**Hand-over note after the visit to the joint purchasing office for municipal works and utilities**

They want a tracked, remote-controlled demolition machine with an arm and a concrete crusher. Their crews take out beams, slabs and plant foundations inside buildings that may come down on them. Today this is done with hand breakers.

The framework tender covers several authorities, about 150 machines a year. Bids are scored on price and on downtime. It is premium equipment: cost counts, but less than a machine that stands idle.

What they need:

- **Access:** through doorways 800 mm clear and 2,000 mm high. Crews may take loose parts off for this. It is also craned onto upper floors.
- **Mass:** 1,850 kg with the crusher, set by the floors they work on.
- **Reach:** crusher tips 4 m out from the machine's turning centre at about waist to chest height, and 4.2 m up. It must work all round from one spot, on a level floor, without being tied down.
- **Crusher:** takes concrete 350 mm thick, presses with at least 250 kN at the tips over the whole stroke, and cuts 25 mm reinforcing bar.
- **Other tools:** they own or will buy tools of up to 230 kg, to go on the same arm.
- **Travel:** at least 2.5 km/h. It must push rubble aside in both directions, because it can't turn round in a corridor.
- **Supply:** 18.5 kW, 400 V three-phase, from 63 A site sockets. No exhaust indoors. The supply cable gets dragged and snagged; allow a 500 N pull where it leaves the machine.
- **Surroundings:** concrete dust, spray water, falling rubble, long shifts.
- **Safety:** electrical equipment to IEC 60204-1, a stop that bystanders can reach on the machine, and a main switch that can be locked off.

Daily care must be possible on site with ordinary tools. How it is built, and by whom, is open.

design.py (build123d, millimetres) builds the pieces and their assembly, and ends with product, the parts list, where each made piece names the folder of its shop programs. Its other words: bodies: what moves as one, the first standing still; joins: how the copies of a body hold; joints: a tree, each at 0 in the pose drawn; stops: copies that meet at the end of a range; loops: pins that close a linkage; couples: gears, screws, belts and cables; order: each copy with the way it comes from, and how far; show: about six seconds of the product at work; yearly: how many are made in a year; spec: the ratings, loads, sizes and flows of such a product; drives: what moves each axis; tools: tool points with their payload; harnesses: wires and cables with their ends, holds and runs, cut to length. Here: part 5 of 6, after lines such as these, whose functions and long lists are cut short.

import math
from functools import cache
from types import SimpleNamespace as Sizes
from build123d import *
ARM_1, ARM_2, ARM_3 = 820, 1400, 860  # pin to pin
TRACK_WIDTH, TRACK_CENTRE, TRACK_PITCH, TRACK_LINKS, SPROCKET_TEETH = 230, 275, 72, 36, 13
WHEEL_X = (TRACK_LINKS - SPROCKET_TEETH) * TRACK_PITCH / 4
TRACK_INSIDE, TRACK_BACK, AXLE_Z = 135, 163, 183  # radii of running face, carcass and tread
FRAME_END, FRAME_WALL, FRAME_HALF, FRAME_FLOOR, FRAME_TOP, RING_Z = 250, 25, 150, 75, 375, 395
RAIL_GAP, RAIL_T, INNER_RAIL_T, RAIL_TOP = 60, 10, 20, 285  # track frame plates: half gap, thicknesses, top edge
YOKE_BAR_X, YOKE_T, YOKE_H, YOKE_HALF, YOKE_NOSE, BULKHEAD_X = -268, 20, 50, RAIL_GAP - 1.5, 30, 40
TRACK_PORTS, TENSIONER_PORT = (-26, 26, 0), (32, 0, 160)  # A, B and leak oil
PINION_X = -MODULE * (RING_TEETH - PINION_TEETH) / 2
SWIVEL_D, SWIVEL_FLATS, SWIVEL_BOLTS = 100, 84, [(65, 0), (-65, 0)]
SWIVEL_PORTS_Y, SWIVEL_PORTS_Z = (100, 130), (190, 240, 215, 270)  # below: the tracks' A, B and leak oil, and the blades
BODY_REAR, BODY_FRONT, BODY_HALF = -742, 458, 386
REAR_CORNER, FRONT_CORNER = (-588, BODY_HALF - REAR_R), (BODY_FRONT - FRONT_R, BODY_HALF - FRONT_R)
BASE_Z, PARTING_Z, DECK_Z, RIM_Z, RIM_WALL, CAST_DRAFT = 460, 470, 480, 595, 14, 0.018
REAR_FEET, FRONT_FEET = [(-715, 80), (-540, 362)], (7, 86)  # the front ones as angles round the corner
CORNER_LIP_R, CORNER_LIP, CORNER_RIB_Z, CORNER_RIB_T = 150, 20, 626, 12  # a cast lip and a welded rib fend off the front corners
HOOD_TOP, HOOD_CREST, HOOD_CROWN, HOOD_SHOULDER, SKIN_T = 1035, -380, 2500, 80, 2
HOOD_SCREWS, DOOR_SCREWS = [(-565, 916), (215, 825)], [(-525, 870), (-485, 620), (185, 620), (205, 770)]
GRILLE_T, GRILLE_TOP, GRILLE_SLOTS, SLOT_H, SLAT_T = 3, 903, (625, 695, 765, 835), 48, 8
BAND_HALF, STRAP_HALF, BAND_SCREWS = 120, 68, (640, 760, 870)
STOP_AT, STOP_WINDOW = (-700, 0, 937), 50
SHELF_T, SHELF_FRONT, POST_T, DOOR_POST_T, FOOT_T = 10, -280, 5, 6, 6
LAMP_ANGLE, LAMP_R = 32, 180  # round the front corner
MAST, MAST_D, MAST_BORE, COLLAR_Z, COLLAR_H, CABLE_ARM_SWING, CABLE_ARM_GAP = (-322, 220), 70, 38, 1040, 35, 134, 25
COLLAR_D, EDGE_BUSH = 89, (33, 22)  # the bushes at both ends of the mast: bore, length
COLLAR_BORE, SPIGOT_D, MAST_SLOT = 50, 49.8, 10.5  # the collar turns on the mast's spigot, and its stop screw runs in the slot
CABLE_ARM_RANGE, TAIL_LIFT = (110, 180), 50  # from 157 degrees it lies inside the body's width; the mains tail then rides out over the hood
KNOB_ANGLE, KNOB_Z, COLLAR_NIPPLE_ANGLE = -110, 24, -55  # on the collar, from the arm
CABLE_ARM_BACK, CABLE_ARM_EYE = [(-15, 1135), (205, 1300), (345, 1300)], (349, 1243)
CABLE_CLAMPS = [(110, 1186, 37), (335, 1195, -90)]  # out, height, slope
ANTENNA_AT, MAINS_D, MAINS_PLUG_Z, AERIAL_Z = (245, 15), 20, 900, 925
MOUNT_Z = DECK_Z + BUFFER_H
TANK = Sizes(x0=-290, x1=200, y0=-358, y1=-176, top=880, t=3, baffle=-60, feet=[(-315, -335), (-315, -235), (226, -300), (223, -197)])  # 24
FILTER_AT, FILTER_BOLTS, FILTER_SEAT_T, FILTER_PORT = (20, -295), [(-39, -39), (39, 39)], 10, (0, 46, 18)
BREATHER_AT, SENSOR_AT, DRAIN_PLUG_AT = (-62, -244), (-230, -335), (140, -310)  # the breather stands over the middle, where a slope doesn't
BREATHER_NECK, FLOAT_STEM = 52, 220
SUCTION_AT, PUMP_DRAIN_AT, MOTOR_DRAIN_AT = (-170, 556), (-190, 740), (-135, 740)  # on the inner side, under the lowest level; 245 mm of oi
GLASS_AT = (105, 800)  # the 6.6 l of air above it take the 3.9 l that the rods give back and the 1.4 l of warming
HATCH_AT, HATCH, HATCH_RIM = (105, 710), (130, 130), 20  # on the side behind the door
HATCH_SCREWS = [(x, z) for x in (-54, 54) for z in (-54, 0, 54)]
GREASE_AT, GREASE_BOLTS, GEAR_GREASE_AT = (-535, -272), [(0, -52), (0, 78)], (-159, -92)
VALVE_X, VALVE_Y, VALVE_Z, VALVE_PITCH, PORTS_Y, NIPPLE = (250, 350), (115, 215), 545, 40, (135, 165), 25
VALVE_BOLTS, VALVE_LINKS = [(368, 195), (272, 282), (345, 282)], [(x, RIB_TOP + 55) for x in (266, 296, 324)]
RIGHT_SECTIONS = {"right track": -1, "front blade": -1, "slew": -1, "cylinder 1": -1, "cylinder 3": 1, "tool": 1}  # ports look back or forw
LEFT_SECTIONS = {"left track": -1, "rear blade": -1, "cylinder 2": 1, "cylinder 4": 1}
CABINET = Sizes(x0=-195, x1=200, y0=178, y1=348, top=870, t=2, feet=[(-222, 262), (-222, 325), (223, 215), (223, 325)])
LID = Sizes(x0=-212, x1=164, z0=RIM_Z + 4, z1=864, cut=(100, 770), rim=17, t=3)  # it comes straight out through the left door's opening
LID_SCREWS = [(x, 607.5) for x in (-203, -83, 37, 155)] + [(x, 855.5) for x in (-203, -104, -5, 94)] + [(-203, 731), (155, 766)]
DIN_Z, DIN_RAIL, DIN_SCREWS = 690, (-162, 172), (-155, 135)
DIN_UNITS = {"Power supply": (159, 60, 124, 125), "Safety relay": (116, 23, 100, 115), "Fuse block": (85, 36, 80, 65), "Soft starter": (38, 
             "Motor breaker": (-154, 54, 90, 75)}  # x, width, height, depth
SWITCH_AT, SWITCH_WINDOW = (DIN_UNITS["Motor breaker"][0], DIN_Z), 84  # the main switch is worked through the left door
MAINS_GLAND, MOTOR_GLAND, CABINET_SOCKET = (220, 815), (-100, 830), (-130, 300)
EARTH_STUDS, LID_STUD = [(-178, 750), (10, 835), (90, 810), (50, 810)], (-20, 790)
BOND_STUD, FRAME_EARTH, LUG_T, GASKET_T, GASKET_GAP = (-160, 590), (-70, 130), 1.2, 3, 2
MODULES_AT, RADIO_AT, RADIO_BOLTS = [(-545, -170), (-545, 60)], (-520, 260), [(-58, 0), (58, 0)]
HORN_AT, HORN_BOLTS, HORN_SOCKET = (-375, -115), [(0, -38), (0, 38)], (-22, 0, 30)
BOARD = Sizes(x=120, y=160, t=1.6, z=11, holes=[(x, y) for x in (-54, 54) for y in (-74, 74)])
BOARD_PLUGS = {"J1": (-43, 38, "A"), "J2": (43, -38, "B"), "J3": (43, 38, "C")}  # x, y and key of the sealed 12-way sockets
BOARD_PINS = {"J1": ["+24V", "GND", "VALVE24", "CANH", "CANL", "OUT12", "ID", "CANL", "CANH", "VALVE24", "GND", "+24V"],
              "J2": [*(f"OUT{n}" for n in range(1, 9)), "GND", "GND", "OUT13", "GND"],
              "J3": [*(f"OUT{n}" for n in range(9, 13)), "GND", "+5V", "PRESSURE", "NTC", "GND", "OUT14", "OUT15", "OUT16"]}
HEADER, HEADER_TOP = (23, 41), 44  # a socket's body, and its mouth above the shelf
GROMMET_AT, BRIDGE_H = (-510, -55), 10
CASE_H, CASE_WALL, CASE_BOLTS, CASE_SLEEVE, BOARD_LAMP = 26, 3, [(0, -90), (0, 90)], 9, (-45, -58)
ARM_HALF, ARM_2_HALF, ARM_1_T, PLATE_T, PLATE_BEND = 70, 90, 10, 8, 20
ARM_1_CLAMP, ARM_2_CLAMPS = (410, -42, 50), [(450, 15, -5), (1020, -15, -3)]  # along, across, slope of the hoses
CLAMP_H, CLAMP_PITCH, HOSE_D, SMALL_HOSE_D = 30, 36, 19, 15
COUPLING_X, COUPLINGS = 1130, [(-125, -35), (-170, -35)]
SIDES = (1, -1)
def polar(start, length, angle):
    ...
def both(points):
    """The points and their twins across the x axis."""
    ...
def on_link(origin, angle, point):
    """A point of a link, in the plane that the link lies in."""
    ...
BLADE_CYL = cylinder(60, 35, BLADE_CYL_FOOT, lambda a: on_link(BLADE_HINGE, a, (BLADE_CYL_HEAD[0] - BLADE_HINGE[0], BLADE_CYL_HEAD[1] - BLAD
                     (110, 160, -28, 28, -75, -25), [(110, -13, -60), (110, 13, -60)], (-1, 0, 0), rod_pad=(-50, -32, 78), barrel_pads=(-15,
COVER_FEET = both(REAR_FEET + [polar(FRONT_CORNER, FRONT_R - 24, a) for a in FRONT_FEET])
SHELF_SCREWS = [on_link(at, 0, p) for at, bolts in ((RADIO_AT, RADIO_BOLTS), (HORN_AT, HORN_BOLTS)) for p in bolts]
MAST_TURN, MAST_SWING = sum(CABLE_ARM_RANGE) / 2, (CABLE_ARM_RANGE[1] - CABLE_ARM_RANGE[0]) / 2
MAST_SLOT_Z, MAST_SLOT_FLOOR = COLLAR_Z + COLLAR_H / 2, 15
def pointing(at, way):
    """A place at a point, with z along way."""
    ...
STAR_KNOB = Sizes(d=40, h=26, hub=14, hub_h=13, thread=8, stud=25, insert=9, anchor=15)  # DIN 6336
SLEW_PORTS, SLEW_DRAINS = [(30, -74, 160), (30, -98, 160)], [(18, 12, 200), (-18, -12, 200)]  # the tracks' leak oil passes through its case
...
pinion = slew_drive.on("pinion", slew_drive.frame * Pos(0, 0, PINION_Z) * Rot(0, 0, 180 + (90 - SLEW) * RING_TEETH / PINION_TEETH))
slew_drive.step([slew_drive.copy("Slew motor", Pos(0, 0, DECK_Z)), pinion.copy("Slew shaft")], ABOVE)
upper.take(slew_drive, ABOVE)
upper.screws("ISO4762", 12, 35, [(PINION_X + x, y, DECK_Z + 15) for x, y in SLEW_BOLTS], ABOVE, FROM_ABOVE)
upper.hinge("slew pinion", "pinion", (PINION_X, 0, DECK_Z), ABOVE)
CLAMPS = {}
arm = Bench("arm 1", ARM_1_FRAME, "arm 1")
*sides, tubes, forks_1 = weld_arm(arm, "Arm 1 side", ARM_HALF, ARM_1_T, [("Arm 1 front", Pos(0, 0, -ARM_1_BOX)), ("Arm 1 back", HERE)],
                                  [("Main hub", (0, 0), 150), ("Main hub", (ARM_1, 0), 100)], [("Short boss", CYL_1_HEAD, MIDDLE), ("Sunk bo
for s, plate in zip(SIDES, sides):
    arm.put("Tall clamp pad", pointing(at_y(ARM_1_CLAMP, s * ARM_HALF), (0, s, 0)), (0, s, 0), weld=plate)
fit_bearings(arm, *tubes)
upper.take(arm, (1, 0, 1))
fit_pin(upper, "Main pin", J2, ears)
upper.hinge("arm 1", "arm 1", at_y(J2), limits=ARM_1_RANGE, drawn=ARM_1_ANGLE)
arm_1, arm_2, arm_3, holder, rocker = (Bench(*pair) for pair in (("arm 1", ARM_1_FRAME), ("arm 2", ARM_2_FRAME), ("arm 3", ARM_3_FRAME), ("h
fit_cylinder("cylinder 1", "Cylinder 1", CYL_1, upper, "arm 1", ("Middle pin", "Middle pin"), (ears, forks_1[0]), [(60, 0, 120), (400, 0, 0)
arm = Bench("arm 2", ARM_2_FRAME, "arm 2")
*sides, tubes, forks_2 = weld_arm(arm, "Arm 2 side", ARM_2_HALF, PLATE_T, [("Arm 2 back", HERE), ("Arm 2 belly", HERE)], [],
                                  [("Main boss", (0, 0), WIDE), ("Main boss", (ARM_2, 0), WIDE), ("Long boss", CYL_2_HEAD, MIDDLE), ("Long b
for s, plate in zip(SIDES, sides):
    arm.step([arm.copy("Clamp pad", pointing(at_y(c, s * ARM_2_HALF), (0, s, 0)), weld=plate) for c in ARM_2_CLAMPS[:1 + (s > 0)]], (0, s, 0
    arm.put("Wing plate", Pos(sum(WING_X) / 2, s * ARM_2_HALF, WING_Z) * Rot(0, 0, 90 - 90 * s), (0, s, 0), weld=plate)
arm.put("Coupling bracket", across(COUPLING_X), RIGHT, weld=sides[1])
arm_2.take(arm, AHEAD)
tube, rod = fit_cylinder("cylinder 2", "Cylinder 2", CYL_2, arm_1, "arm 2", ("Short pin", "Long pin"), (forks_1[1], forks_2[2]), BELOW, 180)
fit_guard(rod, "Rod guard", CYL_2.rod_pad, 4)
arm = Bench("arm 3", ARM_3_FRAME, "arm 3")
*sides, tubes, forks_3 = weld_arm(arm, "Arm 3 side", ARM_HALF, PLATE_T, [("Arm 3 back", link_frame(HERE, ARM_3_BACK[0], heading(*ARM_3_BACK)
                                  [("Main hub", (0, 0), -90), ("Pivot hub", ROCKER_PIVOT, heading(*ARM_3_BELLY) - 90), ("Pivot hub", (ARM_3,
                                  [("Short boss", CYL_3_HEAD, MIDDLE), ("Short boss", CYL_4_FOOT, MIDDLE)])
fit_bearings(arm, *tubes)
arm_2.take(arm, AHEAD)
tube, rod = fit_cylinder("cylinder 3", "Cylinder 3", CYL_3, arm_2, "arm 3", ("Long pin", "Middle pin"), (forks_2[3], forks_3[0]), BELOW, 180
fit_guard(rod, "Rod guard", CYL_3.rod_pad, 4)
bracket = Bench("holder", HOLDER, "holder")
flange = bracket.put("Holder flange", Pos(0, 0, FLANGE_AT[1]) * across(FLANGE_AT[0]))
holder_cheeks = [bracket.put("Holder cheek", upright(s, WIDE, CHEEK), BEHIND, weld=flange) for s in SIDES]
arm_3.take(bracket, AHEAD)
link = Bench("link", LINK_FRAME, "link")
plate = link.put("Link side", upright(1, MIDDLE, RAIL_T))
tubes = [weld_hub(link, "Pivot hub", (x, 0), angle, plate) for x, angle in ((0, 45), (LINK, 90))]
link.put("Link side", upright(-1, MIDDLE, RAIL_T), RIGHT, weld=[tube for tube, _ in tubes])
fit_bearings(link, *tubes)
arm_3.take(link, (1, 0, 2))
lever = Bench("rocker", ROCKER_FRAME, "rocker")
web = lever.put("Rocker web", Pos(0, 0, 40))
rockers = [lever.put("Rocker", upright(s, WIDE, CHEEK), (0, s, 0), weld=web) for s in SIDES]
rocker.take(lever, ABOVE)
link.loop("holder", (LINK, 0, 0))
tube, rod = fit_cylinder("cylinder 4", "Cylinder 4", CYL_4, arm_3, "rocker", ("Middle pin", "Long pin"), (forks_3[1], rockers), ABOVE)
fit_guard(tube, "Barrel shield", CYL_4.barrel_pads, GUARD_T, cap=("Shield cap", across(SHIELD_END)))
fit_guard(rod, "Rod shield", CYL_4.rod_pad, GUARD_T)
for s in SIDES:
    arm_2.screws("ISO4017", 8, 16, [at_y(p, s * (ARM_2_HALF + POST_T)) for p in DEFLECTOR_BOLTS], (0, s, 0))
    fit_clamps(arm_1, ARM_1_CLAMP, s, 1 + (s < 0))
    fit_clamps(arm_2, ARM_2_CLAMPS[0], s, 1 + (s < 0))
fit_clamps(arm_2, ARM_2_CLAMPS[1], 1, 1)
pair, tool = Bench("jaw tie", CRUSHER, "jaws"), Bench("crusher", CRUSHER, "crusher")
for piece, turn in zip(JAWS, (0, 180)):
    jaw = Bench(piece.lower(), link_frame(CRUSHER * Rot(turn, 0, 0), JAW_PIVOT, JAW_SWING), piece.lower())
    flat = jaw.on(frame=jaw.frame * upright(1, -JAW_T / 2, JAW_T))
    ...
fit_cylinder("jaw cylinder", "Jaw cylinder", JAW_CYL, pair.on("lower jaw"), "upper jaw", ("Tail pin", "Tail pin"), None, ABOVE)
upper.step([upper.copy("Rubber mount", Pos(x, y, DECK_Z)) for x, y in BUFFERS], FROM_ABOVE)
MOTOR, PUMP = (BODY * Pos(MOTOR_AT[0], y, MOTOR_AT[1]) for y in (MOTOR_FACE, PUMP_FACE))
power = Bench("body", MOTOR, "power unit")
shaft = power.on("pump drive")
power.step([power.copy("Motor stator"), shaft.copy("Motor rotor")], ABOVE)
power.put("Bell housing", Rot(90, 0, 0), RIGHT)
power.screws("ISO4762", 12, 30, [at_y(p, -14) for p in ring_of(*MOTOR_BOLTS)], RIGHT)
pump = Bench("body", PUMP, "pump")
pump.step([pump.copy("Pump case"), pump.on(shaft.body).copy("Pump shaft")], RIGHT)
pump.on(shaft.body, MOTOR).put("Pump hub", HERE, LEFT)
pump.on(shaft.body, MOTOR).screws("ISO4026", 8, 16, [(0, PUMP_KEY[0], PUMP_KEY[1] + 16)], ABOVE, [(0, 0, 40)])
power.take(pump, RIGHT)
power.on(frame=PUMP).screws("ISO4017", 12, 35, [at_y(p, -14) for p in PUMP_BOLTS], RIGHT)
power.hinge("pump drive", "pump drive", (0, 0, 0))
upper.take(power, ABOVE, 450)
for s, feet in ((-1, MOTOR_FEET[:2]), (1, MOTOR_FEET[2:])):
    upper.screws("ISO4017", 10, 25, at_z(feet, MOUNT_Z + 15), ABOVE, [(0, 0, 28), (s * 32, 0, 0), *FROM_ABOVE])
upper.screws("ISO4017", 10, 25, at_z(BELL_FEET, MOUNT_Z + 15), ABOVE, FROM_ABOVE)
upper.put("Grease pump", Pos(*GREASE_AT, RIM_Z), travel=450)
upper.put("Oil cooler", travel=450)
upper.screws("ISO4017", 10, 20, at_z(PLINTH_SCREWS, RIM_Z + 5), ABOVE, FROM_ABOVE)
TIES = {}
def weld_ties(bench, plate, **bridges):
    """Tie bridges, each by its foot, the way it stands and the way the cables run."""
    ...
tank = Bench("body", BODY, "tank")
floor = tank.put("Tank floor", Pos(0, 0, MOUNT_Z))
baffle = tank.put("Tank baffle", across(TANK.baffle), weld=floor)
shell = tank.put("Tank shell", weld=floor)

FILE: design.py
walls = {ABOVE: shell, BELOW: floor, LEFT: tank.put("Tank inner side", Pos(0, TANK.y1, 0) * Rot(90, 0, 0), LEFT, weld=[floor, shell, baffle]),
         RIGHT: tank.put("Tank outer side", Pos(0, TANK.y0 + TANK.t, 0) * Rot(90, 0, 0), RIGHT, weld=[floor, shell])}
filter_seat, hatch = Pos(*FILTER_AT, TANK.top) * Rot(0, 0, 90), tank.on(frame=BODY * Pos(*at_y(HATCH_AT, TANK.y0)) * Rot(90, 0, 0))
tank.put("Filter flange", filter_seat, weld=shell)
hatch.put("Hatch flange", weld=walls[RIGHT])
sockets = {"Breather": ((*BREATHER_AT, TANK.top), ABOVE), "Oil sensor": ((*SENSOR_AT, TANK.top), ABOVE), "Sight glass": (at_y(GLASS_AT, TANK.y0), RIGHT),
           "Drain elbow": (at_y(PUMP_DRAIN_AT, TANK.y1), LEFT), "Drain adapter": (at_y(MOTOR_DRAIN_AT, TANK.y1), LEFT), "Drain plug": ((*DRAIN_PLUG_AT, MOUNT_Z), BELOW)}
for at, way in sockets.values():
    tank.put("Tank boss", pointing(at, way), way, weld=walls[way])
tank.put("Suction elbow", Plane(origin=at_y(SUCTION_AT, TANK.y1), x_dir=BEHIND, z_dir=LEFT).location, LEFT, weld=walls[LEFT])
weld_ties(tank, walls[RIGHT], **{f"tank_{n}": ((x, TANK.y0, 630), RIGHT, AHEAD) for n, x in enumerate((-270, -65, 140), 1)})
for piece, (at, way) in sockets.items():
    tank.put(piece, Plane(origin=at, x_dir=BEHIND, z_dir=way).location * Pos(0, 0, 12), way, FLOAT_STEM + 10)
hatch.put("Hatch gasket", Pos(0, 0, FILTER_SEAT_T))
hatch.put("Hatch cover", Pos(0, 0, FILTER_SEAT_T + GASKET_GAP))
hatch.screws("ISO4017", 6, 16, at_z(HATCH_SCREWS, FILTER_SEAT_T + GASKET_GAP + POST_T), ABOVE)
tank.put("Return filter", filter_seat * Pos(0, 0, FILTER_SEAT_T))
tank.on(frame=BODY * filter_seat).screws("ISO4762", 8, 16, at_z(FILTER_BOLTS, FILTER_SEAT_T + 8), ABOVE)
upper.take(tank, ABOVE, 450)
upper.screws("ISO4017", 10, 16, at_z(TANK.feet, MOUNT_Z + POST_T), ABOVE, FROM_ABOVE)
for piece, s in (("Right valve block", -1), ("Left valve block", 1)):
    upper.put(piece, HERE, [(0, s * 25, 60), (0, 0, 70), (100, s * 300, 0)])
    upper.screws("ISO4017", 10, 30, [(x, s * y, DECK_Z + 12) for x, y in VALVE_BOLTS], ABOVE, [(0, 0, 250), (0, s * 300, 0)])

# Cabinet
cabinet = Bench("body", BODY, "cabinet")
floor = cabinet.put("Cabinet floor", Pos(0, 0, MOUNT_Z))
shell = cabinet.put("Cabinet shell", weld=floor)
cabinet.step([cabinet.copy("Clinch nut", pointing((x, CABINET.y0, DIN_Z), RIGHT), press=shell) for x in DIN_SCREWS], RIGHT, 10)
EARTHS = cabinet.step([cabinet.copy("Earth stud", pointing(at_y(p, CABINET.y0), LEFT), press=shell) for p in EARTH_STUDS], RIGHT, 20)
BOND = cabinet.put("Earth stud", pointing(at_y(BOND_STUD, CABINET.y0 + CABINET.t), RIGHT), LEFT, 20, press=shell)
front = cabinet.put("Cabinet front", upright(1, CABINET.y1, POST_T), LEFT, weld=[floor, shell])
roof = cabinet.put("Cabinet roof", Pos(0, 0, CABINET.top - CABINET.t), weld=[shell, front])
weld_ties(cabinet, roof, **{f"roof_{n}": ((x, 250, CABINET.top), ABOVE, AHEAD) for n, x in enumerate((-60, 160), 1)})
weld_ties(cabinet, roof, **{f"inside_{n}": ((x, 245, CABINET.top - CABINET.t), BELOW, AHEAD) for n, x in enumerate((-15, 55), 1)})
weld_ties(cabinet, shell, wall=((CABINET.x1, 300, 740), AHEAD, BELOW))
DIN_WALL = BODY * Pos(0, CABINET.y0 + CABINET.t, DIN_Z) * Rot(-90, 0, 0)
wall = cabinet.on(frame=DIN_WALL)
rail = wall.put("DIN rail", HERE, [(0, 0, 30), (-26.5, 0, 0), (0, 0, 200)])
wall.screws("ISO7380", 5, 10, [(x, 0, 1) for x in DIN_SCREWS], ABOVE)

supply, *units = (wall.copy(name, Pos(sizes[0], 0, 0), snap=rail) for name, sizes in DIN_UNITS.items())
wall.step([supply], [(0, 0, 30), (-50, 0, 0), (0, 0, 200)])
wall.step(units, ABOVE)
for piece, at, way in (("Cable gland", (CABINET.x0, *MAINS_GLAND), BEHIND), ("Cable gland", at_y(MOTOR_GLAND, CABINET.y0), RIGHT), ("Cabinet socket", (*CABINET_SOCKET, CABINET.top), ABOVE)):
    cabinet.put(piece, pointing(at, way), way, 30)
    cabinet.put("Gland nut", pointing(at, way) * Pos(0, 0, -CABINET.t), [[-20 * v for v in way], (0, 0, -40), (0, 250, 0)])
upper.take(cabinet, [(0, 0, 100), (0, 400, 0)])
upper.screws("ISO4017", 10, 16, at_z(CABINET.feet, MOUNT_Z + POST_T), ABOVE, FROM_ABOVE)

# Rear guard with the shelf and the cable mast
guard = Bench("body", BODY, "rear guard")
shell = guard.put("Grille")
guard.put("Band strip", across(BODY_REAR + 0.1), AHEAD, 30, weld=shell)
foot = guard.put("Grille foot", Pos(0, 0, RIM_Z), BELOW, weld=shell)
for s in SIDES:
    guard.step([guard.copy("Grille slat", Pos(0, 0, z + SLAT_T / 2) * Rot(90 - 90 * s, 0, 0), weld=shell) for z in GRILLE_SLOTS[1:]], (-5, s, 0), 80)
posts = [guard.put("Rear post", upright(s, BODY_HALF - DOOR_POST_T, DOOR_POST_T), AHEAD, weld=[shell, foot]) for s in SIDES]
shelf = guard.put("Shelf", Pos(0, 0, GRILLE_TOP - SHELF_T), weld=[shell, *posts])
for s, post in zip(SIDES, posts):
    guard.put("Air baffle", Pos(REAR_CORNER[0] + GRILLE_T, s * (BODY_HALF - DOOR_POST_T), GRILLE_TOP - SHELF_T) * Rot(0, 0, 90 - 90 * s) * across(0), (0, -s, -1), 10, weld=[post, shelf])
mast = guard.put("Mast", Pos(*MAST, 0) * Rot(0, 0, MAST_TURN), weld=shelf)
guard.put("Stop pocket", weld=shelf)
weld_ties(guard, shelf, **{name: ((x, y, GRILLE_TOP), ABOVE, along) for name, (x, y, along) in
                           {"right": (-485, -335, AHEAD), "left": (-330, 150, AHEAD), "feed": (-330, 320, BEHIND), "corner": (-540, 322, BEHIND), "rear_1": (-645, 170, RIGHT), "rear_2": (-632, -55, RIGHT)}.items()})
guard.put("Shelf grommet", Pos(*GROMMET_AT, GRILLE_TOP - SHELF_T), travel=100)
for z, way in ((COLLAR_Z + COLLAR_H - 1, ABOVE), (GRILLE_TOP - SHELF_T, BELOW)):
    guard.put("Edge bush", pointing((*MAST, z), way), way, 40, press=mast)
upper.take(guard, [(0, 0, 15), (-520, 0, 0)])
upper.screws("ISO4762", 10, 25, at_z(both(REAR_FEET), RIM_Z + FOOT_T), ABOVE)
STOP = BODY * Plane(origin=(STOP_AT[0], 0, STOP_AT[2]), x_dir=ABOVE, z_dir=BEHIND).location
stop = upper.on(frame=STOP)
stop.step([stop.copy("Stop body"), stop.on("stop button").copy("Stop head")], ABOVE, 60)
stop.put("Stop nut", HERE, BELOW, 20)
stop.put("Stop contacts", HERE, BELOW, 20)
JOINTS.append({"name": "stop button", "type": "slide", "on": "body", "moves": "stop button", "at": point(STOP, (0, 0, 39)), "axis": direction(STOP, BELOW), "range": [0, 5]})
SOCKETS = {}
for hand, at in zip(("right", "left"), MODULES_AT):
    module = upper.on(frame=BODY * Pos(*at, GRILLE_TOP))
    case = module.put("Module case", travel=100)
    card = Bench("body", module.frame, hand + " board")
    board = card.put("Control board", Pos(0, 0, BOARD.z))
    for ref, (x, y, key) in BOARD_PLUGS.items():
        SOCKETS[hand, ref] = card.put("Module socket " + key, Pos(x, y, 0), travel=30, solder=board)
    module.take(card, ABOVE, 100)
    module.screws("TAPPING", 2.9, 9.5, at_z(BOARD.holes, BOARD.z + BOARD.t), ABOVE)
    lid = module.put("Module lid", Pos(0, 0, CASE_H), travel=100, glue=[case, *(SOCKETS[hand, ref] for ref in BOARD_PLUGS)])
    module.put("Light pipe", Pos(*BOARD_LAMP, CASE_H + CASE_WALL), travel=20, glue=lid)
    for piece, z in (("Case sleeve", 0), ("Case washer", CASE_H + CASE_WALL)):
        module.step([module.copy(piece, Pos(*p, z)) for p in CASE_BOLTS], ABOVE, 40)
    module.screws("ISO4762", 6, 35, at_z(CASE_BOLTS, CASE_H + CASE_WALL + 1.6), ABOVE)
upper.put("Radio receiver", Pos(*RADIO_AT, GRILLE_TOP), travel=100)
upper.put("Horn", Pos(*HORN_AT, GRILLE_TOP), travel=100)
upper.screws("ISO4762", 6, 12, at_z(SHELF_SCREWS, GRILLE_TOP + 5), ABOVE)

# Earth nuts over the cable lugs, and the cabinet's lid
for piece, lift in (("Lock washer", LUG_T), ("Earth nut", LUG_T + 0.7)):
    upper.step([upper.copy(piece, pointing(at_y(p, CABINET.y0 + CABINET.t + lift), LEFT)) for p in EARTH_STUDS], LEFT, 20)
    upper.put(piece, pointing(at_y(BOND_STUD, CABINET.y0 - lift), RIGHT), RIGHT, 20)
upper.put("Lock washer", Pos(*FRAME_EARTH, DECK_Z + LUG_T), travel=20)
FRAME_SCREW, = upper.screws("ISO4017", 6, 12, [(*FRAME_EARTH, DECK_Z + LUG_T + 0.7)], ABOVE)
cover = Bench("body", BODY, "cabinet lid")
lid = cover.put("Cabinet lid", upright(1, LID_Y, LID.t))
LID_EARTH = cover.put("Earth stud", pointing(at_y(LID_STUD, LID_Y + LID.t), RIGHT), LEFT, 20, press=lid)
cover.put("Cabinet gasket", upright(1, LID_Y - GASKET_T, GASKET_T), RIGHT, 30, glue=lid)
cover.step([cover.copy("Lid spacer", pointing(at_y(p, LID_Y), RIGHT), glue=lid) for p in LID_SCREWS], RIGHT, 10)
for piece, lift in (("Lock washer", LUG_T), ("Earth nut", LUG_T + 0.7)):
    cover.put(piece, pointing(at_y(LID_STUD, LID_Y - lift), RIGHT), RIGHT, 20)
switch = cover.on(frame=BODY * Plane(origin=at_y(SWITCH_AT, LID_Y + LID.t), x_dir=ABOVE, z_dir=LEFT).location)
knob = switch.step([switch.copy("Switch bezel"), switch.on("main switch").copy("Switch handle")], ABOVE, 150)
switch.put("Switch nut", Pos(0, 0, -LID.t - 6), BELOW, 130)
switch.hinge("main switch", "main switch", (0, 0, 0), ABOVE, (0, 90), holds_by=knob)
upper.take(cover, LEFT, 200)
upper.screws("ISO7380", 5, 10, [at_y(p, LID_Y + LID.t) for p in LID_SCREWS], LEFT)

# Front corners with the lamps
LAMPS = {}
for hand, s in (("Left", 1), ("Right", -1)):
    corner = Bench("body", BODY, hand.lower() + " corner")
    shell = corner.put(hand + " corner")
    foot = corner.put("Corner foot", Pos(0, 0, RIM_Z + FOOT_T / 2) * Rot(90 - 90 * s, 0, 0), BELOW, weld=shell)
    corner.put("Corner rib", Pos(0, 0, CORNER_RIB_Z) * Rot(90 - 90 * s, 0, 0), (1, 2 * s, 0), 40, weld=shell)
    corner.put("Front post", upright(s, BODY_HALF - DOOR_POST_T, DOOR_POST_T), BEHIND, weld=[shell, foot])
    x, y = polar(FRONT_CORNER, LAMP_R, LAMP_ANGLE)
    LAMPS[s] = BODY * Pos(x, s * y, RIM_Z + FOOT_T) * Rot(0, 0, s * LAMP_ANGLE)
    corner.on(frame=LAMPS[s]).put("Work lamp", travel=200)
    corner.on(frame=LAMPS[s]).screws("ISO4017", 8, 16, [(0, 0, -FOOT_T)], BELOW)
    upper.take(corner, [(0, 0, 10), (200, s * 200, 0)])
upper.screws("ISO4762", 10, 25, at_z(COVER_FEET[4:], RIM_Z + FOOT_T), ABOVE)

# Hood, tail band, cable arm and doors
upper.put("Hood", HERE, [(0, 0, 290), (-1300, 0, 0)])
tail = Bench("body", BODY, "tail band")
tail.put("Tail strap", HERE, (-1, 0, 1), weld=tail.put("Tail band"))
upper.take(tail, (-1, 0, 1), 300)
upper.screws("ISO7380", 6, 20, [(BODY_REAR - GRILLE_T - 10, 0, z) for z in BAND_SCREWS], BEHIND)
CABLE_ARM = BODY * Pos(*MAST, 0) * Rot(0, 0, CABLE_ARM_SWING)
boom = Bench("cable arm", CABLE_ARM, "cable arm")
collar = boom.put("Mast collar", Pos(0, 0, COLLAR_Z))
sides = [boom.put("Cable arm side", upright(s, CABLE_ARM_GAP, POST_T), weld=collar) for s in SIDES]
boom.put("Cable arm back", weld=sides)
boom.put("Antenna", Pos(*ANTENNA_AT, CABLE_ARM_BACK[-1][1]), travel=30)
boom.put("Antenna nut", Pos(*ANTENNA_AT, CABLE_ARM_BACK[-1][1] - 9), BELOW, 15)
for clamp in CABLE_CLAMPS:
    boom.put("Cable clamp", link_frame(HERE, clamp, clamp[2]), (1, 0, -2), 100)
for s in SIDES:
    boom.screws("ISO7380", 6, 20, [at_y(polar(c, 17, c[2] + a), s * (CABLE_ARM_GAP + POST_T)) for c in CABLE_CLAMPS for a in (90, -90)], (0, s, 0))
boom.on(frame=CABLE_ARM * Rot(0, 0, COLLAR_NIPPLE_ANGLE)).put("Grease nipple", pointing((COLLAR_D / 2, 0, MAST_SLOT_Z), AHEAD), AHEAD, 20)
upper.take(boom, ABOVE, 100)
swung = upper.on(boom.body, CABLE_ARM)
swung.screws("ISO4017", 10, 25, [(COLLAR_D / 2, 0, MAST_SLOT_Z)], AHEAD)
lock = swung.on(frame=CABLE_ARM * Rot(0, 0, KNOB_ANGLE) * pointing((SPIGOT_D / 2 + STAR_KNOB.stud, 0, COLLAR_Z + KNOB_Z), AHEAD))
stud, _ = lock.step([lock.copy("Knob stud"), lock.copy("Star knob")], ABOVE, 30)  # tight, it holds the arm; slackened, it lets the arm trail toward the supply
swung.on("body").hinge("cable arm", boom.body, (0, 0, MAST_SLOT_Z), ABOVE, CABLE_ARM_RANGE, CABLE_ARM_SWING, holds_by=[stud, mast], after={"mains tail": TAIL_LIFT})
swung.hinge("mains tail", "mains tail", (CABLE_CLAMPS[1][0], 0, CABLE_CLAMPS[1][1] - 80), RIGHT, (0, TAIL_LIFT), slack=True)
for piece, s in (("Left door", 1), ("Right door", -1)):
    upper.put(piece, Pos(0, s * BODY_HALF, 0) * Rot(90, 0, 0), (0, s, 0), 30)
    upper.screws("ISO7380", 6, 8, [at_y(p, s * (BODY_HALF + SKIN_T)) for p in HOOD_SCREWS + DOOR_SCREWS], (0, s, 0))
swung.on("mains tail").put("Mains plug", Pos(CABLE_CLAMPS[1][0], 0, MAINS_PLUG_Z), AHEAD)  # it hangs on the mains cable by its cord grip

# ---------------------------------------------------------------- hoses and wiring
# 400 V, 35 A: plug > 40 A breaker, the lockable main switch > line contactor > phase-correcting contactor pair > soft starter > motor. A 2 A tap on the breaker feeds the 24 V 20 A supply, whose 0 V is earthed.
# Every load is switched in its plus lead, so a wire that chafes to the frame blows a fuse and moves nothing (IEC 60204-1, 9.4.3).
# +24V, fused 7.5 A: modules 0.2 A, radio 0.1 A, safety relay 0.1 A, lamps 0.5 A (OUT13 of each module), horn 0.3 A (right OUT14), grease pump 1.3 A (left OUT14), two fans of 1.5 A (left OUT15 and OUT16).
# VALVE24, fused 7.5 A, through the safety relay's first path: 20 valve coils of 0.8 A, six at a time (right OUT1-12, left OUT1-8), and the coil of the contactor pair (left OUT12).
# LINE, through its second path: the line contactor's coil, and the auxiliary contact that starts the soft starter. Either path alone stops the pump.
# +5V, from the right module: pressure sensor and oil sensor. CAN joins both modules and the radio. The harness tells each module its side: ID lies at +24V on the left and at 0 V on the right.
# The stop button and the radio's stop relay lie in both channels of the safety relay. When it drops, the motor stops, the spools centre and the spring brakes close.
# It pulls in again only on the console's start button (RESET), and only if the mirror contacts show that all contactors have opened (S34).
HARNESSES = []
CUTS = {  # free lengths between the ends and holds of each harness, in the order of its runs
    "Suction": (285,), "Case drain": (215,), "Pressure": (720,), "Load sense": (690,), "Return": (835,), "Cooled return": (550,), "Tank link": (200,), "Pressure link": (200,), "Sense link": (200,),
    "Swivel drain": (260,), "Slew drain": (168,), "Upper tension": (275,), "Lower right tension": (250,), "Lower left tension": (250,), "Grease": (605,),
    **{f"Lower {hand} track {line}": (365,) for hand in TRACK_SIDES for line in ("A", "B", "drain")},
    **{f"Lower {name} {line}": (375,) for name in BLADE_ENDS for line in "AB"},
    **{f"Upper {name} {line}": (188,) for name in ("right track", "left track", *BLADE_ENDS) for line in "AB"},
    "Slew A": (340,), "Cylinder 1 A": (510,), "Cylinder 2 A": (720,), "Cylinder 3 A": (795, 940, 485), "Cylinder 4 A": (810, 1000, 573, 725), "Tool A": (710, 1000, 665), "Crusher A": (1620,),
    "Slew B": (340,), "Cylinder 1 B": (495,), "Cylinder 2 B": (775,), "Cylinder 3 B": (795, 940, 485), "Cylinder 4 B": (810, 1030, 573, 690), "Tool B": (710, 1000, 665), "Crusher B": (1680,),
    "Mains": (296, 315, 500, 35, 91, 115), "Breaker link": (175,), "Starter link": (170,), "Motor": (290, 35, 510, 135), "Frame earth": (150,), "Lid earth": (240,),
    "Cabinet": (75, 205, 140, 130, 150, 150, 185, 150, 150, 145, 125), "Control": (235, 220, 210, 235, 225, 245, 250, 200), "Aerial": (180, 438),
    "Right valves": (420, 212, 212, 335, 270, 210, 320, 230, 260, 305, 63, 145), "Left valves": (305, 230, 220, 235, 270, 155), "Fans and grease pump": (280, 105, 255),
}


def end(frame, on, by, at, out, row=None, **more):
    return {"on": on, "by": by, "at": point(frame, at), "out": direction(frame, out), **({"row": direction(frame, row)} if row else {}), **more}


def port(frame, on, at, out, length=NIPPLE):
    return end(frame, on, "fitting", Vector(at) + length * Vector(out).normalized(), out)


def hold(frame, at, along, **by):
    return {**by, "at": point(frame, at), "along": direction(frame, along)}


def tied(name, d):
    bridge, at, up, along = TIES[name]
    return hold(BODY, [a + (BRIDGE_H + d / 2) * b for a, b in zip(at, up)], along, tie=bridge)


def harness(name, after, nodes, runs, cover=None, **contents):
    """Nodes are ends and holds; each run names them in turn, with points between. With a cover, the first run has it and the others are taped."""
    lengths = iter(CUTS.get(name, ()))
    holds = {key: node for key, node in nodes.items() if "along" in node and node.get("by") not in ("strip", "splice")}
    cut = [[item for stop in run[:-1] for item in ([stop, next(lengths, 0)] if isinstance(stop, str) else [stop])] + run[-1:] for run in runs]
    HARNESSES.append({"name": name, "after": after, "ends": {key: node for key, node in nodes.items() if key not in holds}, "holds": holds,
                      "runs": [{"via": run, "cover": "tape" if n else cover} for n, run in enumerate(cut)] if cover else cut, **contents})


def hose(name, after, d, *way, kind="black wire-braided hydraulic hose", cover=None):
    nodes = [stop for stop in way if isinstance(stop, dict)]
    names = ["from", *(f"clamp {n}" for n in range(1, len(nodes) - 1)), "to"]
    harness(name, after, dict(zip(names, nodes)), [[names[nodes.index(stop)] if stop in nodes else stop for stop in way]], cover, cables=[{"kind": kind, "d": d, "colour": "black", "from": "from", "to": "to"}])


def valve_port(section, k):
    s, copy, sections = (-1, "Right valve block-1", RIGHT_SECTIONS) if section in RIGHT_SECTIONS else (1, "Left valve block-1", LEFT_SECTIONS)
    way = sections[section]
    return port(BODY, copy, (VALVE_X[way > 0], s * PORTS_Y[k], VALVE_Z + VALVE_PITCH * list(sections).index(section)), (way, 0, 0))


def cylinder_port(name, k):
    unit = CYLINDERS[name]
    return port(unit.frame, unit.pair[0], unit.sizes.ports[k], unit.sizes.port_way)


def clamped(clamp, s, layer, upper_hole):
    copy, frame = CLAMPS[clamp, s, layer]
    return hold(frame, (0, (-s if upper_hole else s) * CLAMP_PITCH / 2, CLAMP_H / 2), AHEAD, by=copy)


def led(*at):
    return point(BODY, at)


# Pump, cooler and tank
PIPED = "Left valve block-1"
pump_port = {name: port(PUMP, "Pump case-1", at, way) for name, (_, at, way) in PUMP_PORTS.items()}
inlet_port = {name: port(BODY, "Right valve block-1", (VALVE_X[0], *at), BEHIND) for name, at in INLET_PORTS.items()}
cooler_in, cooler_out = (port(BODY, "Oil cooler-1", at, AHEAD) for at in COOLER_PORTS)
hose("Suction", PIPED, 44, port(PLACES["Suction elbow"][0], "Suction elbow-1", SUCTION_PORT, AHEAD), pump_port["suction"], kind="black spiral suction hose")
hose("Case drain", PIPED, SMALL_HOSE_D, pump_port["drain"], port(PLACES["Drain elbow"][0], "Drain elbow-1", ELBOW_PORT, AHEAD))
hose("Pressure", PIPED, 24, pump_port["pressure"], led(-280, -250, 970), led(0, -232, 925), inlet_port["pressure"])
hose("Load sense", PIPED, 11, pump_port["sense"], led(-300, -125, 845), led(-100, -155, 850), inlet_port["sense"])
hose("Return", PIPED, 27, inlet_port["return"], led(-170, -200, 960), cooler_in)
hose("Cooled return", PIPED, 27, cooler_out, led(-300, -290, 940), port(PLACES["Return filter"][0], "Return filter-1", FILTER_PORT, LEFT))
for name, d, (x, z) in zip(("Tank link", "Pressure link", "Sense link"), (22, HOSE_D, 11), VALVE_LINKS):
    hose(name, PIPED, d, *(port(BODY, f"{hand} valve block-1", (x, s * (VALVE_Y[0] - 8), z), (0, -s, -1)) for hand, s in (("Right", -1), ("Left", 1))))

# Leak oil of the track motors and their brakes: up through the swivel, through the slew motor's case and on to the tank
leak_in, leak_out = (port(PLACES["Slew motor"][0], "Slew motor-1", at, ABOVE) for at in SLEW_DRAINS)
hose("Swivel drain", PIPED, 11, port(BODY, "Swivel spindle-1", SWIVEL_DRAIN, ABOVE), led(-73, 12, 765), leak_in)
hose("Slew drain", PIPED, 11, leak_out, port(PLACES["Drain adapter"][0], "Drain adapter-1", (0, 0, 0), ABOVE))
for n, (hand, s) in enumerate(TRACK_SIDES.items(), 1):
    for line, d, low, z in zip(("A", "B", "drain"), (SMALL_HOSE_D, SMALL_HOSE_D, 11), SWIVEL_PORTS_Z, (AXLE_Z + lift for lift in TRACK_PORTS)):
        hose(f"Lower {hand} track {line}", "Swivel spindle-1", d, port(CHASSIS, "Swivel body-1", (SWIVEL_FLATS / 2, s * 13, low), AHEAD, 0),
             point(CHASSIS, (FRAME_END - FRAME_WALL / 2, s * 108, z + 32)), port(CHASSIS, f"Track motor-{n}", (WHEEL_X - 36, s * (TRACK_CENTRE - RAIL_GAP - 54), z), BEHIND),
             cover="spiral")  # they bear on the rim of the frame's window

# Track tension, at reduced pressure
hose("Upper tension", PIPED, 11, port(BODY, PIPED, TENSION_PORTS["valve"], BEHIND), port(BODY, "Swivel spindle-1", TENSION_PORTS["swivel"], ABOVE))
for n, (hand, s) in enumerate(TRACK_SIDES.items(), 1):
    hose(f"Lower {hand} tension", "Swivel spindle-1", 11, port(CHASSIS, "Swivel body-1", (-SWIVEL_FLATS / 2, s * 13, SWIVEL_PORTS_Z[0]), BEHIND, 0),
         port(CHASSIS, f"Tensioner barrel-{n}", (BULKHEAD_X - TENSIONER_PORT[2], s * (TRACK_CENTRE - TENSIONER_PORT[0]), AXLE_Z), (0, -s, 0)))

for k, line in enumerate("AB"):
    # Down through the swivel to the tracks and blades
    for s, sections in ((-1, RIGHT_SECTIONS), (1, LEFT_SECTIONS)):
        for level, section in enumerate(list(sections)[:2]):
            hose(f"Upper {section} {line}", PIPED, SMALL_HOSE_D, valve_port(section, k), port(BODY, "Swivel spindle-1", (20, s * SWIVEL_PORTS_Y[k], VALVE_Z + level * VALVE_PITCH), AHEAD))
    for name, s in zip(BLADE_ENDS, SIDES):
        hose(f"Lower {name} {line}", "Swivel spindle-1", SMALL_HOSE_D, port(CHASSIS, "Swivel body-1", (s * SWIVEL_FLATS / 2, s * BLADE_CYL.ports[k][1], SWIVEL_PORTS_Z[3]), (s, 0, 0), 0),
             cylinder_port(name + " cylinder", k))
    hose(f"Slew {line}", PIPED, SMALL_HOSE_D, valve_port("slew", k), port(BODY * Pos(PINION_X, 0, DECK_Z), "Slew motor-1", SLEW_PORTS[k], AHEAD))

    # Out along the arm, in loops ahead of the body and behind the knuckle
    y = PORTS_Y[k]
    hose(f"Cylinder 1 {line}", PIPED, SMALL_HOSE_D, valve_port("cylinder 1", k), led(60, 10 - y, 690), led(-60, 40 - y, 810), cylinder_port("cylinder 1", k))
    hose(f"Cylinder 2 {line}", PIPED, HOSE_D, valve_port("cylinder 2", k), led(680, y - 15, 850), cylinder_port("cylinder 2", k))
    for section, inner, last in (("cylinder 3", False, cylinder_port("cylinder 3", 1 - k)), ("tool", True, port(ARM_2_FRAME, f"Tool coupling-{k + 1}", (COUPLING_X + PLATE_T, *COUPLINGS[k]), BEHIND, 30))):
        hose(f"{section.capitalize()} {line}", PIPED, HOSE_D, valve_port(section, k), led(540 - 40 * inner, -y, 880), clamped(ARM_1_CLAMP, -1, k, inner),
             led(-30 - 40 * inner, -y, 1280), clamped(ARM_2_CLAMPS[0], -1, k, inner), last)
    hose(f"Cylinder 4 {line}", PIPED, HOSE_D, valve_port("cylinder 4", k), led(520 + 30 * k, y, 860), clamped(ARM_1_CLAMP, 1, 0, not k), led(-70 + 40 * k, PORTS_Y[0], 1280),
         *(clamped(clamp, 1, 0, not k) for clamp in ARM_2_CLAMPS), point(ARM_2_FRAME, (ARM_2 - 90, 140 + 15 * k, 150 - 40 * k)), cylinder_port("cylinder 4", k))
    hose(f"Crusher {line}", PIPED, HOSE_D, port(ARM_2_FRAME, f"Tool coupling-{k + 1}", (COUPLING_X + PLATE_T, *COUPLINGS[k]), AHEAD, 165),
         led(1020, -y - 30, 2480), led(1450, -y - 30, 2380), cylinder_port("jaw cylinder", k))
hose("Grease", "Grease pump-1", 6, port(PLACES["Grease pump"][0], "Grease pump-1", GREASE_PORT, ABOVE), led(-490, -170, 785), led(-400, -140, 795), led(-290, -118, 720), led(-215, -95, 625),
     port(BODY, "Grease adapter-1", (*GEAR_GREASE_AT, DECK_Z), ABOVE), kind="PA hose 6x3")


def terminals(unit, side, pitch, row=AHEAD, x=0, depth=22):
    """The screw terminals on the top (1) or bottom (-1) of a unit on the rail."""
    at = (DIN_UNITS[unit][0] + x, CABINET.y0 + CABINET.t + depth, DIN_Z + side * DIN_UNITS[unit][2] / 2)
    return end(BODY, unit + "-1", "ferrule", at, (0, 0, side), row, pitch=pitch)


def earth(n, out):
    return end(BODY, EARTHS[n], "ring M6", at_y(EARTH_STUDS[n], CABINET.y0 + CABINET.t), out, LEFT)


def phases(tag, a, b):
    return [[f"{tag}{n}", f"{a}.{n}", f"{b}.{n}", f"10 mm2 flex {colour}", MOTOR_AMPS] for n, colour in enumerate(PHASE_COLOURS, 1)]


def power_cable(tag, a, b):
    cores = [[f"{tag}{n}", str(n), str(n), colour, MOTOR_AMPS] for n, colour in enumerate(PHASE_COLOURS, 1)]
    return [{"kind": "4x10 rubber cable", "d": MAINS_D, "from": a, "to": b, "cores": cores + [["PE", "4", "4", "green-yellow"]]}]


# Mains and motor
MOTOR_AMPS, PHASE_COLOURS = 35, ("brown", "black", "grey")
arm_clamps = {f"clamp {n}": hold(link_frame(CABLE_ARM, c, c[2]), (0, 0, 0), BEHIND, by=f"Cable clamp-{n}") for n, c in enumerate(CABLE_CLAMPS, 1)}
harness("Mains", "@rear guard",
        {"plug": end(CABLE_ARM, "Mains plug-1", "mould", (CABLE_CLAMPS[1][0], 0, MAINS_PLUG_Z), ABOVE, drawn="Mains plug-1", fitted_in_place=True),
         **{key: {**clamp, "after": "@cable arm"} for key, clamp in arm_clamps.items()},
         "gland": hold(BODY, (CABINET.x0 - 10, *MAINS_GLAND), AHEAD, by="Cable gland-1"), "strip": hold(BODY, (CABINET.x0 + 25, *MAINS_GLAND), AHEAD, by="strip", body="body"),
         "breaker": terminals("Motor breaker", 1, 17), "earth": earth(0, ABOVE)},
        [["plug", "clamp 2", point(CABLE_ARM, (260, 0, 1283)), "clamp 1", led(*MAST, COLLAR_Z), led(*MAST, GRILLE_TOP), "gland", "strip"], ["strip", "breaker"], ["strip", led(-150, 192, 820), "earth"]],
        cables=power_cable("L", "plug", "strip"), wires=phases("L", "strip", "breaker") + [["PE", "strip.4", "earth.1", "10 mm2 flex green-yellow"]])
harness("Breaker link", "Fuse block-1", {"breaker": terminals("Motor breaker", -1, 17), "contactor": terminals("Contactor", -1, 17)},
        [["breaker", led(-106, 202, 580), "contactor"]], wires=phases("B", "breaker", "contactor"))
harness("Starter link", "Fuse block-1", {"contactor": terminals("Contactor", 1, 17), "starter": terminals("Soft starter", 1, 17)},
        [["contactor", led(-10, 202, 805), "starter"]], wires=phases("K", "contactor", "starter"))
harness("Motor", "@cabinet",
        {"motor": end(MOTOR, "Motor stator-1", "lead", (MOTOR_BOX[0] + NIPPLE, *MOTOR_BOX[1:]), AHEAD), "gland": hold(BODY, at_y(MOTOR_GLAND, CABINET.y0 - 10), LEFT, by="Cable gland-2"),
         "strip": hold(BODY, at_y(MOTOR_GLAND, CABINET.y0 + 25), LEFT, by="strip", body="body"), "starter": terminals("Soft starter", -1, 17), "earth": earth(1, BEHIND)},
        [["motor", "gland", "strip"], ["strip", led(-90, 300, 800), led(-70, 312, 690), led(-30, 290, 585), led(30, 225, 570), "starter"], ["strip", led(-70, 230, 835), "earth"]],
        cables=power_cable("T", "motor", "strip"), wires=phases("T", "strip", "starter") + [["PE", "strip.4", "earth.1", "10 mm2 flex green-yellow"]])

# The cabinet stands on rubber and its lid lies on foam, so the lid and the baseplate, which carries the covers and the arm, have their own earth leads
harness("Frame earth", "@cabinet", {"cabinet": end(BODY, BOND, "ring M6", at_y(BOND_STUD, CABINET.y0), BELOW, RIGHT), "frame": end(BODY, FRAME_SCREW, "ring M6", (*FRAME_EARTH, DECK_Z), (-3, 1, 0), ABOVE)},
        [["cabinet", "frame"]], wires=[["PE", "cabinet.1", "frame.1", "10 mm2 flex green-yellow"]])
harness("Lid earth", "@cabinet", {"wall": earth(3, BELOW), "lid": end(BODY, LID_EARTH, "ring M6", at_y(LID_STUD, LID_Y), AHEAD, RIGHT)},
        [["wall", led(50, 230, 780), led(40, 310, 785), "lid"]], wires=[["PE", "wall.1", "lid.1", "6 mm2 flex green-yellow"]])

# 24 V and the stop circuit in the cabinet; in the socket, as in J1, 0 V lies between +24V and VALVE24
STOP_NETS = ("S11", "S12", "S21", "S22")
harness("Cabinet", "Gland nut-3",
        {"tap": terminals("Motor breaker", 1, 8, depth=48), "coil": terminals("Contactor", 1, 8, depth=48), "start": terminals("Soft starter", 1, 8, depth=48),
         "input": terminals("Power supply", 1, 8, LEFT, -20, 34), "output": terminals("Power supply", 1, 8, LEFT, 0, 34), "relay": terminals("Safety relay", 1, 5, LEFT, depth=31),
         "fuses": terminals("Fuse block", 1, 7, LEFT, 9, 32), "zero": terminals("Fuse block", 1, 7, LEFT, -9, 32), "earth": earth(2, AHEAD),
         "socket": end(BODY, "Cabinet socket-1", "lead", (*CABINET_SOCKET, CABINET.top - 14), BELOW, AHEAD, pitch=2.5), "tie 1": tied("inside_1", 13), "tie 2": tied("inside_2", 13)},
        [["tie 1", "tie 2"], *([name, "tie 1"] for name in ("tap", "coil", "start", "socket")), *(["tie 2", name] for name in ("input", "output", "relay", "fuses", "zero", "earth"))],
        wires=[["TAP1", "tap.1", "input.1", "1.5 mm2 600 V brown", 1.5], ["TAP2", "tap.2", "input.2", "1.5 mm2 600 V black", 1.5], ["PE", "earth.1", "input.3", "1.5 mm2 green-yellow"],
               ["SUPPLY", "output.1", "fuses.1", "4 mm2 red", 12], ["GND", "output.2", "zero.1", "4 mm2 blue", 12], ["GND>PE", "output.3", "input.4", "1.5 mm2 green-yellow"],
               ["+24V", "fuses.2", "socket.1", "1.5 mm2 red", 5.9], ["+24V", "fuses.3", "socket.12", "1 mm2 red", 0.01], ["+24V", "fuses.4", "relay.1", "1 mm2 red", 0.1],
               ["GND", "zero.2", "socket.2", "AWG14 blue", 11], ["GND", "zero.3", "socket.11", "1 mm2 blue", 0.01], ["GND", "zero.4", "relay.2", "1 mm2 blue", 0.1],
               ["GND", "zero.5", "coil.3", "1 mm2 blue", 0.6], ["GND", "zero.6", "start.2", "1 mm2 blue", 0.1],
               ["VALVE_FEED", "fuses.6", "relay.3", "1.5 mm2 orange", 5.1], ["VALVE24", "relay.4", "socket.3", "1.5 mm2 orange", 5.1],
               ["+24V", "fuses.5", "relay.10", "1 mm2 red", 0.4], ["LINE", "relay.11", "coil.1", "1 mm2 grey", 0.4], ["OUT12", "socket.8", "coil.2", "1 mm2 white", 0.3],
               ["START", "coil.4", "start.1", "1 mm2 violet", 0.1], ["RESET", "socket.9", "coil.5", "1 mm2 pink", 0.05], ["S34", "coil.6", "relay.9", "1 mm2 pink", 0.05],
               *([net, f"relay.{5 + n}", f"socket.{4 + n}", "0.75 mm2 yellow", 0.05] for n, net in enumerate(STOP_NETS))])

# Modules, radio and stop button on the shelf
WIRED = "@right corner"
RAILS = [("+24V", "AWG16 red", 5.9, 1), ("GND", "AWG14 blue", 11, 5.8), ("VALVE24", "AWG16 orange", 5.1, 4.8)]  # amps to the left module, and on to the right


def module_plug(hand, ref):
    x, y, key = BOARD_PLUGS[ref]
    return end(BODY, SOCKETS[hand, ref], "Deutsch 12", (*on_link(MODULES_AT[hand == "left"], 0, (x, y)), GRILLE_TOP + HEADER_TOP), ABOVE, LEFT,
               keyed=f"key {key}; the two modules' plugs can't be exchanged, as one of the leads doesn't reach")


def can_pair(a, high, low, b, first):
    return {"kind": "2x0.5 twisted pair cable", "d": 4.5, "from": a, "to": b, "cores": [["CANH", str(high), str(first), "yellow", 0.05], ["CANL", str(low), str(first + 1), "green", 0.05]]}


harness("Control", WIRED,
        {"cabinet": end(BODY, "Cabinet socket-1", "Deutsch 12", (*CABINET_SOCKET, CABINET.top + 16), ABOVE, LEFT, keyed="key A, out of reach of the modules' plugs"),
         "radio": end(BODY, "Radio receiver-1", "Deutsch 12", (*RADIO_AT, GRILLE_TOP + 36), ABOVE, AHEAD, keyed="key D"),
         "stop": end(STOP, "Stop contacts-1", "ferrule", (0, 0, -47), BELOW, LEFT, pitch=9), **{hand: module_plug(hand, "J1") for hand in TRACK_SIDES},
         **{name: tied(name, 12) for name in ("feed", "corner", "rear_1", "rear_2")}},
        [["cabinet", "feed", "corner", "rear_1", "rear_2"], ["rear_2", led(-625, -150, 985), "right"], ["rear_1", led(-628, 90, 990), "left"], ["radio", led(-570, 245, 985), "rear_1"],
         ["rear_1", led(-618, 45, 945), "stop"]], "braid",
        wires=[*([net, f"cabinet.{n}", f"left.{n}", size, amps] for n, (net, size, amps, _) in enumerate(RAILS, 1)),
               *([net, f"left.{13 - n}", f"right.{n}", size, amps] for n, (net, size, _, amps) in enumerate(RAILS, 1)),
               ["+24V>ID", "cabinet.12", "left.7", "AWG18 red", 0.01], ["GND>ID", "cabinet.11", "right.7", "AWG18 blue", 0.01],
               ["+24V", "right.12", "radio.1", "AWG18 red", 0.1], ["GND", "right.11", "radio.2", "AWG18 blue", 0.1], ["OUT12", "left.6", "cabinet.8", "AWG18 white", 0.3],
               ["RESET", "radio.9", "cabinet.9", "AWG18 pink", 0.05],
               *([net, a, b, "AWG20 yellow", 0.05] for n in (0, 2) for net, a, b in ((STOP_NETS[n], f"cabinet.{4 + n}", f"stop.{1 + n}"), (f"STOP{1 + n // 2}", f"stop.{2 + n}", f"radio.{5 + n}"),
                                                                                     (STOP_NETS[n + 1], f"radio.{6 + n}", f"cabinet.{5 + n}")))],
        cables=[can_pair("left", 9, 8, "right", 4), can_pair("left", 4, 5, "radio", 3)])
harness("Aerial", WIRED,
        {"aerial": end(CABLE_ARM, "Antenna-1", "SMA", (*ANTENNA_AT, CABLE_ARM_BACK[-1][1] - 12), BELOW), "radio": end(BODY, "Radio receiver-1", "SMA", (RADIO_AT[0] + 48, RADIO_AT[1] - 20, AERIAL_Z), AHEAD),
         "clamp": {**hold(link_frame(CABLE_ARM, CABLE_CLAMPS[0], CABLE_CLAMPS[0][2]), (0, ANTENNA_AT[1], 0), BEHIND, by="Cable clamp-1"), "after": "@cable arm"}},
        [["aerial", "clamp", *(led(MAST[0] - 10, MAST[1] - 9, z) for z in (COLLAR_Z + COLLAR_H + 10, COLLAR_Z)), led(MAST[0] - 14, MAST[1] - 4, AERIAL_Z + 35),
          led(MAST[0] - MAST_D / 2, MAST[1], AERIAL_Z), "radio"]],
        cables=[{"kind": "RG174 coax", "d": 2.8, "from": "aerial", "to": "radio"}])

def valve_harness(hand, s, sections, trunk, extra_runs=(), extra_wires=(), **extra_ends):
    """From a module's plugs along the trunk to the valve block and the lamp of its side."""
    nodes = {name: tied(name, 12) for name in trunk if isinstance(name, str)} | extra_ends
    nodes["lamp"] = end(LAMPS[s], f"Work lamp-{1 + (s < 0)}", "Deutsch 2", (-8, 0, 70), ABOVE, LEFT)
    runs, wires = [trunk, [trunk[-1], led(345, s * 315, 725), "lamp"]], [["OUT13", "J2.11", "lamp.1", "0.75 mm2 white", 0.5], ["GND", "J2.12", "lamp.2", "0.75 mm2 blue", 0.5]]
    for n, ref in enumerate(("J2", "J3")[:math.ceil(len(sections) / 4)]):
        coils, rail = 2 * min(len(sections) - 4 * n, 4), f"valves {n + 1}"
        x, y = on_link(MODULES_AT[s > 0], 0, BOARD_PLUGS[ref])
        nodes[ref] = module_plug(hand, ref)
        nodes[rail] = end(BODY, f"{hand.capitalize()} valve block-1", f"Deutsch {coils * 3 // 2}", (sum(VALVE_X) / 2, s * (VALVE_Y[1] + 50), RAIL_SOCKETS_Z[n]), (0, s, 0), ABOVE)
        runs += [[ref, *([led(x + 50, y + 25, 1000)] if s > 0 else [led(x - 35, y - 25, 1000), led(-560, -295, 935)]), trunk[0]], [trunk[-1], rail]]
        wires += [[BOARD_PINS[ref][k], f"{ref}.{k + 1}", f"{rail}.{k + 1}", f"0.75 mm2 {('grey', 'violet')[k % 2]}", 0.8] for k in range(coils)]
        wires.append(["GND", f"J2.{9 + n}", f"{rail}.{coils + 1}", "1.5 mm2 blue", 0.4 * coils])
    harness(f"{hand.capitalize()} valves", WIRED, nodes, [*runs, *extra_runs], "braid", wires=[*wires, *extra_wires])


valve_harness("right", -1, RIGHT_SECTIONS, ["right", led(-400, -340, 880), led(-320, -350, 760), led(-320, -368, 650), "tank_1", "tank_2", "tank_3"],
              [["tank_3", led(255, -345, 740), "pressure"], ["right", led(-330, -330, 945), led(-260, -325, 985), "oil"], ["right", "splice"], ["J3", led(-470, -120, 1000), "horn"]],
              [[BOARD_PINS["J3"][pin - 1], f"J3.{pin}", to, f"0.5 mm2 {colour}", 0.01]
               for pin, to, colour in ((6, "pressure.1", "pink"), (7, "pressure.2", "green"), (5, "splice.1", "blue"), (8, "oil.1", "brown"))]
              + [["GND", "splice.1", to, "0.5 mm2 blue", 0.01] for to in ("pressure.3", "oil.2")]
              + [["OUT14", "J3.10", "horn.1", "0.75 mm2 white", 0.3], ["GND", "J3.9", "horn.2", "0.75 mm2 blue", 0.3]],
              splice=hold(BODY, (-545, -345, 922), AHEAD, by="splice", body="body"), horn=end(PLACES["Horn"][0], "Horn-1", "Deutsch 2", HORN_SOCKET, BEHIND, LEFT),
              pressure=end(BODY, "Right valve block-1", "Deutsch 3", PRESSURE_SOCKET, RIGHT, AHEAD), oil=end(BODY, "Oil sensor-1", "Deutsch 2", (*SENSOR_AT, TANK.top + 42), ABOVE, LEFT))
valve_harness("left", 1, LEFT_SECTIONS, ["left", "roof_1", "roof_2", led(235, 262, 850), "wall"])
harness("Fans and grease pump", WIRED,
        {"J3": module_plug("left", "J3"), "fork": hold(BODY, (*GROMMET_AT, GRILLE_TOP - 20), BELOW, body="body"), "fans": end(BODY, "Oil cooler-1", "Deutsch 3", FAN_SOCKET, AHEAD, LEFT),
         "grease": end(PLACES["Grease pump"][0], "Grease pump-1", "Deutsch 2", GREASE_SOCKET, ABOVE, AHEAD)},
        [["J3", led(-475, 60, 1005), led(-480, -25, 985), "fork"], ["fork", "fans"], ["fork", led(-545, -170, 800), "grease"]], "braid",
        wires=[["OUT15", "J3.11", "fans.1", "1 mm2 black", 1.5], ["OUT16", "J3.12", "fans.2", "1 mm2 black", 1.5], ["GND", "J3.9", "fans.3", "1 mm2 blue", 3],
               ["OUT14", "J3.10", "grease.1", "0.75 mm2 brown", 1.3], ["GND", "J3.5", "grease.2", "0.75 mm2 blue", 1.3]])

# ---------------------------------------------------------------- pieces
ORANGE, DARK, GREY, BLACK = "#d4512a paint", "#38393b paint", "#77787a paint", "#1f2123 paint"
S355, DC01 = "structural steel S355", "steel DC01"
